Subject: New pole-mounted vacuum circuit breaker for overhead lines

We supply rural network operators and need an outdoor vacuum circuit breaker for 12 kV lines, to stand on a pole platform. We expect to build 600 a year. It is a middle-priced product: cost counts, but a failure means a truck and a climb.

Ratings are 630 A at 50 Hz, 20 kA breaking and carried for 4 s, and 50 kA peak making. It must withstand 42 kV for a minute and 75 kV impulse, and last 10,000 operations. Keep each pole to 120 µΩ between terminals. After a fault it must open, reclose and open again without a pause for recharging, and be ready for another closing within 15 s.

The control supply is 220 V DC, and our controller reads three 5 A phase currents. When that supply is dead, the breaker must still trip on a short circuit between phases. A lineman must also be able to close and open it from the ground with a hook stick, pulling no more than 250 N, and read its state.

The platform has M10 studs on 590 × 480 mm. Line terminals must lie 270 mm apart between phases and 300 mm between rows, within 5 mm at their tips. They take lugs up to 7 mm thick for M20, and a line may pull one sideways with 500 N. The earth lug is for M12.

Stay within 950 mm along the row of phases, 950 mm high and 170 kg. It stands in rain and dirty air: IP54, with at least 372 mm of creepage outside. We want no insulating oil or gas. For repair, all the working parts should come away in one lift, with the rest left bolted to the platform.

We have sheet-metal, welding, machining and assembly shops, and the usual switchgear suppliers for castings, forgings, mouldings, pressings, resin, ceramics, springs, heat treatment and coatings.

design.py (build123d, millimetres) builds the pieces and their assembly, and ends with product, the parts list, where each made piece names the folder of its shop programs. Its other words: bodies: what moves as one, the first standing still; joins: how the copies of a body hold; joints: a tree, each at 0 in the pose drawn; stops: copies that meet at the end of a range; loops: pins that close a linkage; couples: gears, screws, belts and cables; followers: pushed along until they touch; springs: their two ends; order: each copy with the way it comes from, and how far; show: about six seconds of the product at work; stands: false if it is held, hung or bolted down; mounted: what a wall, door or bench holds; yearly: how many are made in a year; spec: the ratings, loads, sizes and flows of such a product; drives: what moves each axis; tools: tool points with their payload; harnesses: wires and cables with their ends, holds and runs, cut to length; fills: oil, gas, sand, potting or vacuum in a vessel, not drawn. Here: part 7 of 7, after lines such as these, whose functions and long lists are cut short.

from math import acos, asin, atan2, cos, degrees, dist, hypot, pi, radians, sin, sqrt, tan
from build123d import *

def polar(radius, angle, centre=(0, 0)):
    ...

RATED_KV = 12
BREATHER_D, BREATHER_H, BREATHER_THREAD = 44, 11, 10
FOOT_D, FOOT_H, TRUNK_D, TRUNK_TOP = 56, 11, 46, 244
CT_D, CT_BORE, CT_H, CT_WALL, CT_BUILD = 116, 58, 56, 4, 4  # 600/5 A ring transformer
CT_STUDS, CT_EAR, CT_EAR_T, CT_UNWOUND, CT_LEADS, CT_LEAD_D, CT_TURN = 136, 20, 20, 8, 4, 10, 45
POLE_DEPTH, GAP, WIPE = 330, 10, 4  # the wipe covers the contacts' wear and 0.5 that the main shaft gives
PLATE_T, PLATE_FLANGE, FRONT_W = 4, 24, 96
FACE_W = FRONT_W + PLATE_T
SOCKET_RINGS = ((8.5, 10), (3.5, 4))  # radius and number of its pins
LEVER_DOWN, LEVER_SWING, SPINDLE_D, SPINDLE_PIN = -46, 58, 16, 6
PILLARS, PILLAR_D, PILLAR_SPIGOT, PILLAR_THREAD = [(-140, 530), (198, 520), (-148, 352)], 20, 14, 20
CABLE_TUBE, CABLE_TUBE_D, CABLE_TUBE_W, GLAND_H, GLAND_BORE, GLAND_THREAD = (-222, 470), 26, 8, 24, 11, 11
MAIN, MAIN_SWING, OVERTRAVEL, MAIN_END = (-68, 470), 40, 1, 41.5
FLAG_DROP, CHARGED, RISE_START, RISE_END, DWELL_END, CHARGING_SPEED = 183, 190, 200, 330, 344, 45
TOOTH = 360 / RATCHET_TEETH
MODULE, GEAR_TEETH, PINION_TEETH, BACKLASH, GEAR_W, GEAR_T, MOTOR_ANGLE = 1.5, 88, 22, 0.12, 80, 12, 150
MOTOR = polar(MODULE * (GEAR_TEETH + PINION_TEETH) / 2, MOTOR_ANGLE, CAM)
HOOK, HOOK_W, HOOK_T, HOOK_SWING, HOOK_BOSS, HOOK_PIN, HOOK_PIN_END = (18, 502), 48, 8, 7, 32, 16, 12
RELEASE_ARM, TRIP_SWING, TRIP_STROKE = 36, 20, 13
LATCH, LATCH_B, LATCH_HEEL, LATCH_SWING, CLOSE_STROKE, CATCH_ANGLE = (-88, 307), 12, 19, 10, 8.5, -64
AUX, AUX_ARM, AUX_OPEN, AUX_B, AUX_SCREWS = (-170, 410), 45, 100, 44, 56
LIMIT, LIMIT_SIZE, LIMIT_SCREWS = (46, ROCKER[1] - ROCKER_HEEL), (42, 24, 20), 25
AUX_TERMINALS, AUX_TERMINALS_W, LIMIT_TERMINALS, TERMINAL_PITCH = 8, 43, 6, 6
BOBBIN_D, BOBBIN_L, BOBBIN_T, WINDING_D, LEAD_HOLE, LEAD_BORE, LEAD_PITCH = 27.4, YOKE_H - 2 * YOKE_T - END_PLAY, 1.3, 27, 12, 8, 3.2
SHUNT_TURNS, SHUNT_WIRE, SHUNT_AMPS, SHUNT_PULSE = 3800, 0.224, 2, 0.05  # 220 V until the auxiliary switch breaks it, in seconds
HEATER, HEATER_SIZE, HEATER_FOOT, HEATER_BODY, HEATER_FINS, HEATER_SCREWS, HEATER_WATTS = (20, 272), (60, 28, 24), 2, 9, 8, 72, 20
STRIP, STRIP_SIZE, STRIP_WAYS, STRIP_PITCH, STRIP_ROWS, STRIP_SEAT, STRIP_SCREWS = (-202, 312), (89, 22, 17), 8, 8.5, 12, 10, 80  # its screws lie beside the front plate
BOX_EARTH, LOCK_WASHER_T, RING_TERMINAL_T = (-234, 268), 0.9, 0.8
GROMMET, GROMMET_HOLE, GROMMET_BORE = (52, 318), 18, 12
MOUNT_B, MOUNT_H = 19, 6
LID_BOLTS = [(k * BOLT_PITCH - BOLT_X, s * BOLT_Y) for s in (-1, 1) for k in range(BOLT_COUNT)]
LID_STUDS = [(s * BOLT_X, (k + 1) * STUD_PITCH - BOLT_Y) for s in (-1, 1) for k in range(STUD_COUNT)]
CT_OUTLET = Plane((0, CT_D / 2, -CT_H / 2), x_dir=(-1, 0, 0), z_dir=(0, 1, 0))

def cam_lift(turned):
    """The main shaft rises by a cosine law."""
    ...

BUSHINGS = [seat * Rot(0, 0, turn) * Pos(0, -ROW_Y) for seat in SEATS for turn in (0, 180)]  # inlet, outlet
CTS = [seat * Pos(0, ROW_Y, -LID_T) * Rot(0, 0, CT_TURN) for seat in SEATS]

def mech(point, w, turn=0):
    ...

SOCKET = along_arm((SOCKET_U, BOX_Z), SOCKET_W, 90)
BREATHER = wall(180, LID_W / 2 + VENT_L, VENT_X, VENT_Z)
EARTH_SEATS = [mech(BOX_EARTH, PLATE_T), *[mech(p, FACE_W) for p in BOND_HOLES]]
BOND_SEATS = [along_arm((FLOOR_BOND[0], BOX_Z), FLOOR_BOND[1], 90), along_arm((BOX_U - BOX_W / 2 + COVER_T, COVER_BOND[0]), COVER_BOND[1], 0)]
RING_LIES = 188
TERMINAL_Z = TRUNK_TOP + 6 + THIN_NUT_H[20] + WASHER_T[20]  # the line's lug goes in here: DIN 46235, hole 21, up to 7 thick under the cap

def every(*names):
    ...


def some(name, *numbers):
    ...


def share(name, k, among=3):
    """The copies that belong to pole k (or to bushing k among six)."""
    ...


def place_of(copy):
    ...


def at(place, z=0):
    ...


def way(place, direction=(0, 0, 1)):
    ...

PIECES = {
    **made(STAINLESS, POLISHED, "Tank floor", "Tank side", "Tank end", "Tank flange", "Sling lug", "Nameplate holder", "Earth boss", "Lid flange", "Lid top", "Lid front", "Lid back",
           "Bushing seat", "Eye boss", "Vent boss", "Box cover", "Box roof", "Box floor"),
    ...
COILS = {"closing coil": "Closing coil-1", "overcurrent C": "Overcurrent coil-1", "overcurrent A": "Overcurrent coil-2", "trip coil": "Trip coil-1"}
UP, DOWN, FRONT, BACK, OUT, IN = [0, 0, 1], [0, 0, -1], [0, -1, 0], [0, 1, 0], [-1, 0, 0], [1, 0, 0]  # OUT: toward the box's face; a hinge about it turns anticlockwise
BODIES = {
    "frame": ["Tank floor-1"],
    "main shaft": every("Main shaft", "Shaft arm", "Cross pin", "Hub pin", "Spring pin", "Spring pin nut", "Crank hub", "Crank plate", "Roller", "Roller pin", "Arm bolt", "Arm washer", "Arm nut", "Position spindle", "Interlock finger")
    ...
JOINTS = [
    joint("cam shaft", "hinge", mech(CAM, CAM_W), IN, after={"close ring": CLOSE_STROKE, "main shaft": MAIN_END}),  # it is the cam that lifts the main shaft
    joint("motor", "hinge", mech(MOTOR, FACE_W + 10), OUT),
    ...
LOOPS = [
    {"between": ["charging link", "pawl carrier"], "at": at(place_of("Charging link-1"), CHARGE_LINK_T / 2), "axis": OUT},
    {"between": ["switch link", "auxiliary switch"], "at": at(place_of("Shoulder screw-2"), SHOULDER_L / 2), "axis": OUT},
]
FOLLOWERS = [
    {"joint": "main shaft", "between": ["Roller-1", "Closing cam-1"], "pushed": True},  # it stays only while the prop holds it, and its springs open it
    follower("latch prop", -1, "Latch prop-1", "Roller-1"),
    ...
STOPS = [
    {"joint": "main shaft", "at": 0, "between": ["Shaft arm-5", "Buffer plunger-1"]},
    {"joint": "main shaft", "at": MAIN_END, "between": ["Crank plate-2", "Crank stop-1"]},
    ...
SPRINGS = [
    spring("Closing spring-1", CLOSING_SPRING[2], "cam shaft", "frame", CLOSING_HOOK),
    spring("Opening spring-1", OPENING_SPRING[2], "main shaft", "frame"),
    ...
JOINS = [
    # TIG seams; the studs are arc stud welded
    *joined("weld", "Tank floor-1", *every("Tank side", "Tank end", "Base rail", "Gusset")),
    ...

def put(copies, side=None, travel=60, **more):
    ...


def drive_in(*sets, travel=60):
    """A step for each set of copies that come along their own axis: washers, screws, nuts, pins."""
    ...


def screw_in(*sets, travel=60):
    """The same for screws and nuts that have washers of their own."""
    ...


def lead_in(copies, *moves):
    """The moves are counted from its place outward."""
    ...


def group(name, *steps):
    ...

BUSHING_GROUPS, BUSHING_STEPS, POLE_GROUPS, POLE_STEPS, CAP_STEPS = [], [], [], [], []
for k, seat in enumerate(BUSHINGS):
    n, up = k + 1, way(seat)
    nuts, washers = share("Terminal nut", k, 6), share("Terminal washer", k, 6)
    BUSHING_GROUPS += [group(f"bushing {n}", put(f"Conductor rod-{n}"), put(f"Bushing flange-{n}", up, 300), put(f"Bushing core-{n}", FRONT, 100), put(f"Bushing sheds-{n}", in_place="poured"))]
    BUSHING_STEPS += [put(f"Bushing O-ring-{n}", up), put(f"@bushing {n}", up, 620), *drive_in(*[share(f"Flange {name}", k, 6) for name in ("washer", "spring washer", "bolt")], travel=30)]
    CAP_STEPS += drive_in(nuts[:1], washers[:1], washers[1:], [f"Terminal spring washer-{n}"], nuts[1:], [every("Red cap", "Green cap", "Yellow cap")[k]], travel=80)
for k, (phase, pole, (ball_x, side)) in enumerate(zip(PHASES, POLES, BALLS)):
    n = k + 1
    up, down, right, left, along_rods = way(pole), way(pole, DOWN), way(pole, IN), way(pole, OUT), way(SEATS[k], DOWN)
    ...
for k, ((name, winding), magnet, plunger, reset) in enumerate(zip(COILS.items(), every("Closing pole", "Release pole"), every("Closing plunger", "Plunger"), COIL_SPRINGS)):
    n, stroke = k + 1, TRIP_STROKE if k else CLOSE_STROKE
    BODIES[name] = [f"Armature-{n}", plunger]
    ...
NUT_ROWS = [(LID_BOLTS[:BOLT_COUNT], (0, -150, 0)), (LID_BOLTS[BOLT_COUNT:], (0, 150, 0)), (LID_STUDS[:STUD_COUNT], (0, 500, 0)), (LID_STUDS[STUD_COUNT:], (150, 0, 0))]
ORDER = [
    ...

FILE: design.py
    group("output crank", put("Crank hub-1"), put("Crank plate-1", IN), put("Crank plate-2", OUT), put("Roller-1", DOWN), put("Roller pin-1", OUT)),
    group("shaft", put("Main shaft-1"), put("Circlip-2", OUT, 200)),
    group("spring crank", put("Spring crank-1"), put("Crank pin-1", IN)),
    group("sleeve", put("Hook sleeve-1"), put("Needle bearing-1", OUT)),
    group("catch", put("Closing latch-1"), put("Latch roller-1", UP), put("Latch roller pin-1", OUT)),
    group("flag", put("Flag spindle-1"), put("Flag arm-1", OUT, 90)),
    group("half shaft", put("Trip shaft-1"), *drive_in(["Trip paddle-1"]), *screw_in(every("Paddle screw"))),
    group("latch", put("Trip latch-1"), put(["Latch prop-1", "Short post-3"], OUT), put("Prop pin-1", OUT), put([*some("Short post", 11, 12), "Prop washer-1"], IN),
          put("Prop clip-1", BACK, 30), put("Return spring-9", IN)),
    *[step for n, (name, side) in enumerate((("Close", OUT), ("Trip", IN)), 1) for step in (
        group(f"pull {n}", put(f"{name} rod-1"), put(f"{name} ring-1", DOWN)), group(f"thimble {n}", put(f"{name} thimble-1"), put(f"Rod spring-{n}", DOWN)),
        group(f"guide {n}", put(f"Rod guide-{n}"), put(share("Clinch nut", n + 1, 4), side)))],
    group("interlock", put("Interlock lever-1"), put("Short post-9", IN)),
    group("front frame", put("Front plate-1"), put(every("Bearing housing", "Latch stud", "Rocker stud", "Interlock stud", "Flag boss"), OUT),
          put(["Spindle bush-2", "Stop pin-1", *some("Long post", 2, 3, 4, 5)], OUT), put(["Trip bush-2", "Stop pin-2", "Paddle stop-1", "Crank stop-1", "Long post-1", "Short post-4"], IN),
          *[put([f"Bearing outer ring-{n}", f"Bearing inner ring-{n}"], IN) for n in (3, 4)],
          put(["Motor case-1", "Motor shaft-1"], OUT, 80), *screw_in(every("Motor screw")), put("Pinion-1", IN), *drive_in(["Pinion pin-1"]),
          put(["Grommet-1", "Box heater-1", *some("Tie mount", 10, 11, 12), *every("Board spacer")], OUT), put("@closing magnet", OUT), put("@guide 1", OUT), put("@guide 2", IN),
          *screw_in(some("Shelf screw", 3, 4), some("Guide screw", 1, 2), some("Guide screw", 3, 4)),
          put(["Limit switch-1", "Limit plunger-1"], OUT), put("Control board-1", OUT), *screw_in(every("Limit screw", "Heater screw", "Board screw")),
          *drive_in(some("Earth lock washer", 2, 3), some("Earth screw", 2, 3))),
    group("roof", put("Box roof-1"), put(every("Roof stud"), DOWN)),
    group("cover", put("Box cover-1"), put(every("Position plate", "Charged plate", "Discharged plate", "Spindle seal"), OUT), put(every("Plate rivet"), OUT),
          *[put(copy, FRONT) for copy in ("Earth stud-2", "Earth lock washer-5", "Earth nut-2")]),
    group("floor", put("Box floor-1"), *[put(copy, UP) for copy in ("Earth stud-1", "Earth lock washer-4", "Earth nut-1", "Control socket-1")], *screw_in(every("Socket screw"))),
    # the lid carries all the works
    group("lid", put("Lid top-1"), put("Lid bearing housing-1", OUT), put("Drive bearing housing-1", IN), put(every("Standoff", "Cable tube"), OUT),
          *drive_in(*[share("Bushing seat", k) for k in range(3)], ["Eye boss-1"], ["Eye boss-2"]), *[put(pad, way(place_of(pad), DOWN), 130) for pad in every("Eye pad")], put(every("CT stud"), DOWN, 130),
          put("Lid back-1", BACK), put("Vent boss-1", BACK), put(["Spring lug-1", "Buffer socket-1"], DOWN), put(some("Tie mount", 1, 2, 3, 4), FRONT, 20), put("Lid front-1", FRONT), put("Lid flange-1", DOWN), put(every("Lid stud"), DOWN),
          put(["Bearing outer ring-1", "Bearing inner ring-1"], OUT), put(every("Drive bearing outer ring", "Drive bearing inner ring"), IN),
          put("Bore circlip-1", OUT), put("Drive bore circlip-1", IN), put(["Buffer body-1", "Buffer plunger-1"], FRONT), put("Buffer nut-1", FRONT),
          put(every("Shaft arm"), DOWN, 120), put("@shaft", OUT, 680), put("Shaft seal-1", OUT, 200),  # the seal goes on last, over a fitting sleeve
          put(some("Cross pin", 1, 2, 3), way(place_of("Cross pin-1"), DOWN), 120), *drive_in(some("Cross pin", 4, 5), travel=47),
          put("Circlip-1", DOWN, 40), put("Spring pin-1", OUT, 30), put("Spring pin nut-1", IN, 20),
          *BUSHING_STEPS, put("Opening spring-1", DOWN), *POLE_STEPS,
          put(every("Foam ring"), OUT, 200), put("@rear frame", OUT, 260), *drive_in(every("Standoff washer"), every("Standoff bolt"), ["Cable gland-1"], travel=200),
          put(["Auxiliary switch-1", "Auxiliary rotor-1"], OUT, 200), *screw_in(every("Foot screw"), travel=200), *drive_in(["Earth lock washer-1"], ["Earth screw-1"], travel=200),
          *[put(copy, OUT, 200) for copy in ("Ratchet wheel-1", every("Pawl"), some("Short post", 1, 2))], put("Pivot clip-1", FRONT, 20), put("Pivot clip-2", DOWN, 20),
          put(["Lever spring-1", *some("Return spring", 1, 2)], OUT, 200), put("Cam spacer-1", OUT, 200),
          put("@latch", OUT, 200), lead_in("@half shaft", (-6.5, 0, 0), (0, -25, 15), (-200, 0, 0)), put("Latch spacer-1", OUT, 200), put("Closing cam-1", OUT, 200),
          put("@output crank", OUT, 200), *drive_in(["Hub pin-1"], travel=42),
          *[put(copy, OUT, 200) for copy in ("Gear spacer-1", "Gear wheel-1", "Gear ring-1", "Switch link-1", every("Shoulder screw"), "@front frame")],
          *screw_in(every("Pillar bolt"), ["Anchor nut-1"], travel=100),
          put(some("Return spring", 3, 4), UP, 30),
          *[put(copy, OUT, 100) for copy in ("Crank collar-1", "Flag cam-1", "Flag rocker-1", "@spring crank", "@catch", "@flag", some("Short post", 5, 6, 7, 8))], *screw_in(["Cam shaft bolt-1"]),
          put("@sleeve", OUT, 100), put(["Interlock pin-1", "Position spindle-1", "Return spring-8"], OUT, 100), *drive_in(["Interlock finger-1"], travel=20), put("@interlock", OUT, 100),
          *[put(clip, way(place_of(clip), (-1, 0, 0)), 20) for clip in (*some("Pivot clip", 3, 4, 5, 6), "Sleeve clip-1")], put(["Closing spring-1", *some("Return spring", 5, 6, 7)], OUT, 100),
          *[step for n in (1, 2) for step in (put(f"@thimble {n}", BACK, 30), put(f"@pull {n}", DOWN, 200))], lead_in(every("Thimble pin"), (0, 28, 0), (-10, 0, 0), (0, 0, -200)),
          lead_in("Rod nut-1", (0, 0, 11), (-100, 0, 0)), lead_in("Rod nut-2", (0, 0, 11), (0, -200, 0))),
    put("@lid", UP, 420), *drive_in(every("Lid bolt washer"), every("Lid bolt"), every("Lid nut washer"), every("Lid spring washer"), travel=40),
    *[lead_in([nut for nut, p in zip(every("Lid nut"), LID_BOLTS + LID_STUDS) if p in row], (0, 0, -40), out) for row, out in NUT_ROWS],
    put("@roof", UP), *[lead_in(f"{name}-{n}", (0, 0, -10), (-25, 0, 0), out) for n, out in ((1, (-220, 0, 0)), (2, (0, -200, 0))) for name in ("Roof washer", "Roof nut")],
    lead_in("@cover", (-12, 0, 0), (0, 0, -12), (-220, 0, 0)), put("@floor", DOWN, 80), *screw_in(some("Cover screw", 1, 2), some("Cover screw", 3, 4), some("Cover screw", 5, 6, 7)),
    *drive_in(every("Pointer"), every("Pointer washer")), *screw_in(every("Pointer screw")), *drive_in(["Lifting eye-1"], ["Lifting eye-2"], ["Breather-1"], ["Nameplate-1"], every("Nameplate rivet")),
    *drive_in(["Earth washer-1"], ["Earth tag-1"], ["Earth washer-2"]), *screw_in(["Earth bolt-1"]), *CAP_STEPS,
    put(every("Mounting stud"), DOWN), *drive_in(every("Mounting washer")), *screw_in(*[[nut] for nut in every("Mounting nut")]),
]


def in_case(u, z, w):
    return at(mech((u, z), w))


def wire_end(copy, how, point, out, row, pitch):
    return {"on": copy, "by": how, "at": point, "out": out, "row": row, "pitch": pitch}


def ring_end(copy, seat, out):
    """A ring terminal on a toothed washer."""
    return {"on": copy, "by": "ring M4", "at": at(seat, LOCK_WASHER_T), "out": out, "row": way(seat)}


def strip_end(row, ways):
    """Forks under the screws of the upper (1) or lower (-1) row; the ways are counted from the back of the breaker."""
    pins = {str(n): in_case(STRIP[0] + (n - (STRIP_WAYS + 1) / 2) * STRIP_PITCH, STRIP[1] + row * STRIP_ROWS / 2, PLATE_T + STRIP_SEAT) for n in ways}
    return {"on": "Terminal strip-1", "by": "fork M3", "at": [sum(v) / len(pins) for v in zip(*pins.values())], "out": [0, 0, row], "row": OUT, "pins": pins}


def tie(n, bundle, aside=0):
    """A bundle of this size on a mount; two that share it lie so far aside."""
    mount = place_of(f"Tie mount-{n}")
    return {"tie": f"Tie mount-{n}", "at": at(mount * Pos(0, aside), MOUNT_H + bundle / 2 + 0.3), "along": way(mount, (1, 0, 0))}


def ct_leads(k):
    outlet = CTS[k] * CT_OUTLET.location
    return wire_end(f"CT winding-{k + 1}", "lead", at(outlet, -CT_WALL), way(outlet), way(outlet, (1, 0, 0)), CT_LEADS)


def coil_leads(copy):
    """Stranded leads are joined to the winding as it is wound, and leave through the yoke's grommet."""
    return wire_end(copy, "lead", at(place_of(copy) * Pos(0, WINDING_D / 2)), BACK, OUT, LEAD_PITCH)


def coil_plug(name, side, **more):
    """A shunt coil's latching inline plug: side 1 is on its leads, -1 on the loom."""
    point, out = COIL_PLUGS[name]
    return {"by": "Mini-Fit 2x1", "at": in_case(*point), "out": [side * v for v in out], "row": FRONT, "mates": f"Control loom.{name}" if side > 0 else f"{name.title()} leads.plug", **more}


COIL_PLUGS = {"close": ((-176, 300, 135), OUT), "trip": ((128, 300, 70), UP)}
# Supplies. Line: 12 kV, 630 A through the six terminal studs. Protection: 5 A from each transformer. Control: 220 V DC, fused at 6 A in the controller, through the socket.
# Strip   1: transformer B       2, 3, 4: the star point under a jumper bar, earthed       5, 6: transformers A and C       7, 8: A and C behind their releases
# Socket  1: earth       2, 3: control supply; through the board's first fuse to the heater, 0.1 A, and through the limit switch's break contact to the motor, 0.4 A
#         4: from the board's second fuse to the controller's order contacts
#         5: closing order, 2 A, through the relay's break contact, the limit switch's make contact (spring charged) and the auxiliary switch's break contact.
#            Once the breaker has closed, a make contact of the auxiliary switch feeds the relay straight from the order, and the relay holds itself until the order ends
#         6: trip order, 2 A, through a make contact of the auxiliary switch       7: the trip coil's end, by which the controller watches the coil
#         8: signal supply       9: closed, from the auxiliary switch       10: charged, from the limit switch
#         11, 12, 13, 14: the three currents and their star point, from which the controller trips on overload, timed overcurrent and earth fault
# Auxiliary switch   1-2 breaks as the breaker closes; 3-4, 5-6 and 7-8 make.       Limit switch   1-2 breaks as the spring is charged; 3-4 and 5-6 make.
SOCKET_PINS = [polar(radius, 360 * k / count) for radius, count in SOCKET_RINGS for k in range(count)]
FEED, RETURN, PILOT = "0.75 mm2 brown", "0.75 mm2 blue", "0.75 mm2 grey"
HARNESSES = [
    {"name": "Transformer loom", "after": "Earth screw-1",
     "ends": {"c": ct_leads(0), "b": ct_leads(1), "a": ct_leads(2), "strip": {**strip_end(1, range(1, 7)), "fitted_in_place": True}},
     "holds": {"t1": tie(1, 6), "t2": tie(2, 6), "t3": tie(3, 7.2), "t4": tie(4, 7.2), "t7": tie(7, 10),
               "yb": {"at": [-95, 226, 474], "along": OUT}, "yc": {"at": [-298, -CABLE_TUBE[0], CABLE_TUBE[1]], "along": OUT},
               "gland": {"by": "Cable gland-1", "at": at(place_of("Cable gland-1"), GLAND_H / 2), "along": OUT}},
     "runs": [["a", 95, "t1", 123, "t2", 88, "yb", 58, "t3", 82, "t4", 72, "yc"], ["b", 80, "yb"], ["c", 65, "yc"],
              {"via": ["yc", 55, "gland", 135, in_case(-224, 432, 52), "t7"], "cover": "shrink"}, ["t7", 45, "strip"]],
     "wires": [["IA", "a.1", "strip.5", "1.5 mm2 brown", 5], ["IB", "b.1", "strip.1", "1.5 mm2 black", 5], ["IC", "c.1", "strip.6", "1.5 mm2 grey", 5],
               *[["IN", f"{end}.2", f"strip.{n}", "1.5 mm2 blue", 5] for n, end in enumerate("abc", 2)]]},
    *[{"name": f"Release {phase} leads", "after": "Earth screw-1",
       "ends": {"coil": coil_leads(COILS[f"overcurrent {phase}"]), "strip": {**strip_end(-1, ways), "fitted_in_place": True}},
       "holds": {"t9": tie(9, 5, aside), "t8": tie(8, 5, aside)},
       "runs": [["coil", 145, "t9", 143, "t8", 138, "strip"]],
       "wires": [[f"I{phase}", f"strip.{ways[0]}", "coil.1", wire, 5], [f"I{phase}2", "coil.2", f"strip.{ways[1]}", wire, 5]]}
      for phase, ways, aside, wire in (("A", (5, 7), -3, "1.5 mm2 brown"), ("C", (6, 8), 3, "1.5 mm2 grey"))],
    *[{"name": f"{name.title()} leads", "after": "Rod nut-2", "ends": {"coil": coil_leads(winding), "plug": coil_plug(name, 1, fitted_in_place=True)},
       "runs": [["coil", 72, "plug"]], "wires": [[name.upper(), "plug.1", "coil.1", FEED, SHUNT_AMPS], ["L-", "plug.2", "coil.2", RETURN, SHUNT_AMPS]]}
      for name, winding in (("close", "Closing coil-1"), ("trip", "Trip coil-1"))],
    {"name": "Control loom", "after": "Rod nut-2",
     "ends": {"strip": strip_end(-1, range(1, 5)), "currents": strip_end(1, (7, 8)),
              "socket": {"on": "Control socket-1", "by": "solder", "at": at(SOCKET, 16), "out": UP, "pins": {str(n): at(SOCKET * Pos(p), 16) for n, p in enumerate(SOCKET_PINS, 1)}},
              "earth": ring_end("Earth screw-1", EARTH_SEATS[0], FRONT),
              "aux": wire_end("Auxiliary switch-1", "ferrule", in_case(AUX[0] - 6, AUX[1] - AUX_B / 2, AUX_TERMINALS_W), DOWN, OUT, TERMINAL_PITCH),
              "motor": wire_end("Motor case-1", "lead", in_case(MOTOR[0] - 55, MOTOR[1] - 3, FACE_W + 29), DOWN, FRONT, 4),
              "limit": wire_end("Limit switch-1", "ferrule", in_case(LIMIT[0] + TERMINAL_PITCH / 2, LIMIT[1] - LIMIT_SIZE[1] / 2, FACE_W + 14), DOWN, FRONT, TERMINAL_PITCH),
              "j1": {"board": "Control board-1", "ref": "J1", "fitted_in_place": True},  # its screws take the wires once they are through the grommet
              **{name: coil_plug(name, -1) for name in COIL_PLUGS}},
     "holds": {"y1": {"at": in_case(-176, 272, 56), "along": OUT}, "y2": {"at": in_case(-176, 284, 84), "along": OUT},
               "t5": tie(5, 12), "t6": tie(6, 12), "t10": tie(10, 5), "t11": tie(11, 11),
               "pillar": {"tie": "Frame pillar-3", "at": in_case(*polar(PILLAR_D / 2 + 6.2, 205, PILLARS[2]), 76), "along": OUT},
               "grommet": {"by": "Grommet-1", "at": in_case(*GROMMET, FRONT_W + PLATE_T / 2), "along": OUT}, "y3": {"at": in_case(80, 318, 113), "along": FRONT}},
     "runs": [{"via": ["socket", 150, in_case(-198, 328, 134), in_case(-178, 345, 108), "pillar"], "cover": "ties"},  # slack to let the floor down
              ["pillar", 60, "aux"], ["pillar", 75, "currents"], ["pillar", 90, "y1"], ["strip", 75, "y1", 32, "y2", 65, "t10", 100, "motor"], ["y2", 46, "close"], ["y1", 75, "earth"],
              ["y1", 130, "t5", 108, "t6", 148, in_case(90, 295, 42), "grommet", 42, "y3", 34, "t11", 65, "j1"], ["t6", 130, "trip"], ["y3", 51, "limit"]],
     "wires": [["IA2", "currents.7", "socket.11", "1.5 mm2 brown", 5], ["IB", "strip.1", "socket.12", "1.5 mm2 black", 5],
               ["IC2", "currents.8", "socket.13", "1.5 mm2 grey", 5], ["IN", "strip.2", "socket.14", "1.5 mm2 blue", 5],
               ["PE", "socket.1", "strip.3", "0.75 mm2 green-yellow"], ["PE", "strip.4", "earth.1", "1.5 mm2 green-yellow"],
               ["L+", "socket.2", "j1.2", FEED, 2.5], ["L-", "socket.3", "j1.4", RETURN, 2.5], ["ORDER", "j1.3", "socket.4", FEED, SHUNT_AMPS],
               ["FUSED", "j1.1", "limit.1", FEED, 0.4], ["RUN", "limit.2", "j1.5", FEED, 0.4], ["RUN", "j1.6", "motor.1", FEED, 0.4], ["L-", "j1.7", "motor.2", RETURN, 0.4],
               ["CLOSE+", "socket.5", "aux.3", FEED, SHUNT_AMPS], ["CLOSE+", "aux.3", "j1.15", FEED, SHUNT_AMPS], ["HOLD", "aux.4", "j1.14", PILOT, 0.01],
               ["FREE", "j1.16", "limit.5", FEED, SHUNT_AMPS], ["READY", "limit.6", "aux.1", FEED, SHUNT_AMPS], ["CLOSE", "aux.2", "j1.11", FEED, SHUNT_AMPS],
               ["CLOSE", "j1.12", "close.1", FEED, SHUNT_AMPS], ["L-", "j1.13", "close.2", RETURN, SHUNT_AMPS],
               ["TRIP+", "socket.6", "aux.5", FEED, SHUNT_AMPS], ["TRIP", "aux.6", "j1.8", FEED, SHUNT_AMPS], ["TRIP", "aux.6", "socket.7", PILOT, 0.01],
               ["TRIP", "j1.9", "trip.1", FEED, SHUNT_AMPS], ["L-", "j1.10", "trip.2", RETURN, SHUNT_AMPS],
               ["SIGNAL", "socket.8", "aux.7", PILOT, 0.1], ["CLOSED", "aux.8", "socket.9", PILOT, 0.1],
               ["SIGNAL", "aux.7", "limit.3", PILOT, 0.1], ["CHARGED", "limit.4", "socket.10", PILOT, 0.1]]},
    {"name": "Heater leads", "after": "Rod nut-2",
     "ends": {"heater": wire_end("Box heater-1", "lead", in_case(HEATER[0] + HEATER_SIZE[0] / 2, HEATER[1] + 9, FACE_W + 6), FRONT, UP, LEAD_PITCH),
              "j2": {"board": "Control board-1", "ref": "J2"}},
     "holds": {"t12": tie(12, 4)},
     "runs": [["heater", 140, in_case(92, 316, 121), "t12", 58, "j2"]],
     "wires": [["FUSED", "j2.2", "heater.1", FEED, 0.1], ["L-", "j2.1", "heater.2", RETURN, 0.1]]},
    {"name": "Floor bond", "after": "Box floor-1",
     "ends": {"frame": ring_end("Earth screw-2", EARTH_SEATS[1], BACK), "floor": ring_end("Earth stud-1", BOND_SEATS[0], IN)},
     "runs": [["frame", 150, "floor"]], "wires": [["PE", "frame.1", "floor.1", "1.5 mm2 green-yellow"]]},
    {"name": "Cover bond", "after": "Box cover-1",
     "ends": {"frame": ring_end("Earth screw-3", EARTH_SEATS[2], BACK), "cover": ring_end("Earth stud-2", BOND_SEATS[1], DOWN)},
     "runs": [["frame", 260, "cover"]], "wires": [["PE", "frame.1", "cover.1", "1.5 mm2 green-yellow"]]},
]


def lever_at(angle):
    """Its ring hangs plumb."""
    return {"charging lever": angle, "lever ring": 270 - RING_LIES - angle}


def closing(by, turns):
    """The ring or the coil frees the cam shaft, which has made so many turns before."""
    return [{"move": {by: CLOSE_STROKE}, "seconds": 0.2},
            *[{"move": {"cam shaft": 360 * turns + a, "main shaft": round(cam_lift(a) + 0.2, 2)}, "seconds": 0.05, "steady": True} for a in range(RISE_START, DWELL_END + 10, 10)],
            {"move": {"cam shaft": 360 * (turns + 1), "main shaft": MAIN_SWING, by: 0}, "seconds": 0.2}]


def opening(*by):
    """The half shaft frees the latch, which the roller throws aside."""
    return [{"move": dict.fromkeys(by, TRIP_STROKE), "seconds": 0.25},
            {"move": {"trip latch": HOOK_SWING}, "seconds": 0.1},
            {"move": {"main shaft": 0}, "seconds": 0.4},
            {"move": {"trip latch": 0}, "seconds": 0.1},
            {"move": dict.fromkeys(by, 0), "seconds": 0.15}]


product = {
    "name": "Outdoor pole-mounted vacuum circuit breaker 12 kV 630 A",
    "yearly": 600,
    "pieces": PIECES,
    "bodies": BODIES,
    "joins": JOINS,
    "joints": JOINTS,
    "stops": STOPS,
    "loops": LOOPS,
    "followers": FOLLOWERS,
    "couples": [{"follows": "motor", "drive": "cam shaft", "ratio": GEAR_TEETH / PINION_TEETH, "between": ["Pinion-1", "Gear wheel-1"]}],  # the pinion drives, and freewheels when lever or spring do
    "springs": SPRINGS,

    "drives": [
        {"joint": "cam shaft", "by": ["Motor case-1", "Motor shaft-1"], "rated": 38, "peak": 76, "speed": CHARGING_SPEED, "brake": True},  # the closing spring asks 33 N m
        *[{"joint": name, "by": [winding, armature], "rated": 20 if "overcurrent" in name else 36, "peak": 40, "speed": 600, "brake": False}
          for (name, winding), armature in zip(COILS.items(), every("Armature"))],
    ],
    "fills": [{"in": copy, "of": "vacuum", "litres": 0.45} for copy in every("Envelope")[::2]],
    "stands": False,
    "mounted": every("Base rail", "Mounting stud"),
    "harnesses": HARNESSES,
    "order": ORDER,
    "show": [
        {"move": lever_at(LEVER_SWING), "seconds": 0.45},
        {"move": lever_at(3 * TOOTH), "seconds": 0.1},
        {"move": {**lever_at(0), "cam shaft": 3 * TOOTH}, "seconds": 0.45},
        {"move": {**lever_at(LEVER_SWING), "cam shaft": CHARGED}, "seconds": 0.7, "steady": True},
        *closing("close ring", 0),
        {"move": {"cam shaft": 360 + CHARGED}, "seconds": 0.8, "steady": True},
        *opening("overcurrent A", "overcurrent C", "trip coil"),
        *closing("closing coil", 1),
        *opening("trip ring"),
    ],
    "spec": {"volts": 1000 * RATED_KV, "amps": 630, "hz": 50, "ka": 20, "bil_kv": 75, "watts_lost": 135, "cooling": "AN", "ip": "IP54", "grams": 151000, "size": [850, None, 820],
             "hot": {"Box heater-1": 60},
             "flows": [{"of": "air", "bar": 0, "in": at(BREATHER * Pos(BREATHER_D / 2 - 2, 0), BREATHER_H / 2), "out": at(BREATHER, 2 - BREATHER_THREAD), "bore": 3}],  # the tank breathes
             "mates": [*[[rod, "stud M20", at(seat, TERMINAL_Z), way(seat)] for rod, seat in zip(every("Conductor rod"), BUSHINGS)],
                       ["Earth bolt-1", "stud M12"], ["Base rail-1", "holes 480"], ["Base rail-2", "holes 480"]],
             "swap": {"pull": UP, "grip": "Lifting eye-1", "release": "mounting nuts", "live": False, "tools": True},
             "work": [{"drive": "main shaft", "by": "spring", "out": "contact B", "travel": GAP}],
             "loads": [*[{"joint": name, "newtons": 250} for name in ("charging lever", "close ring", "trip ring")],
                       {"on": "Conductor rod-3", "newtons": 500, "way": FRONT, "at": at(BUSHINGS[2], TRUNK_TOP + 20)}]},
}
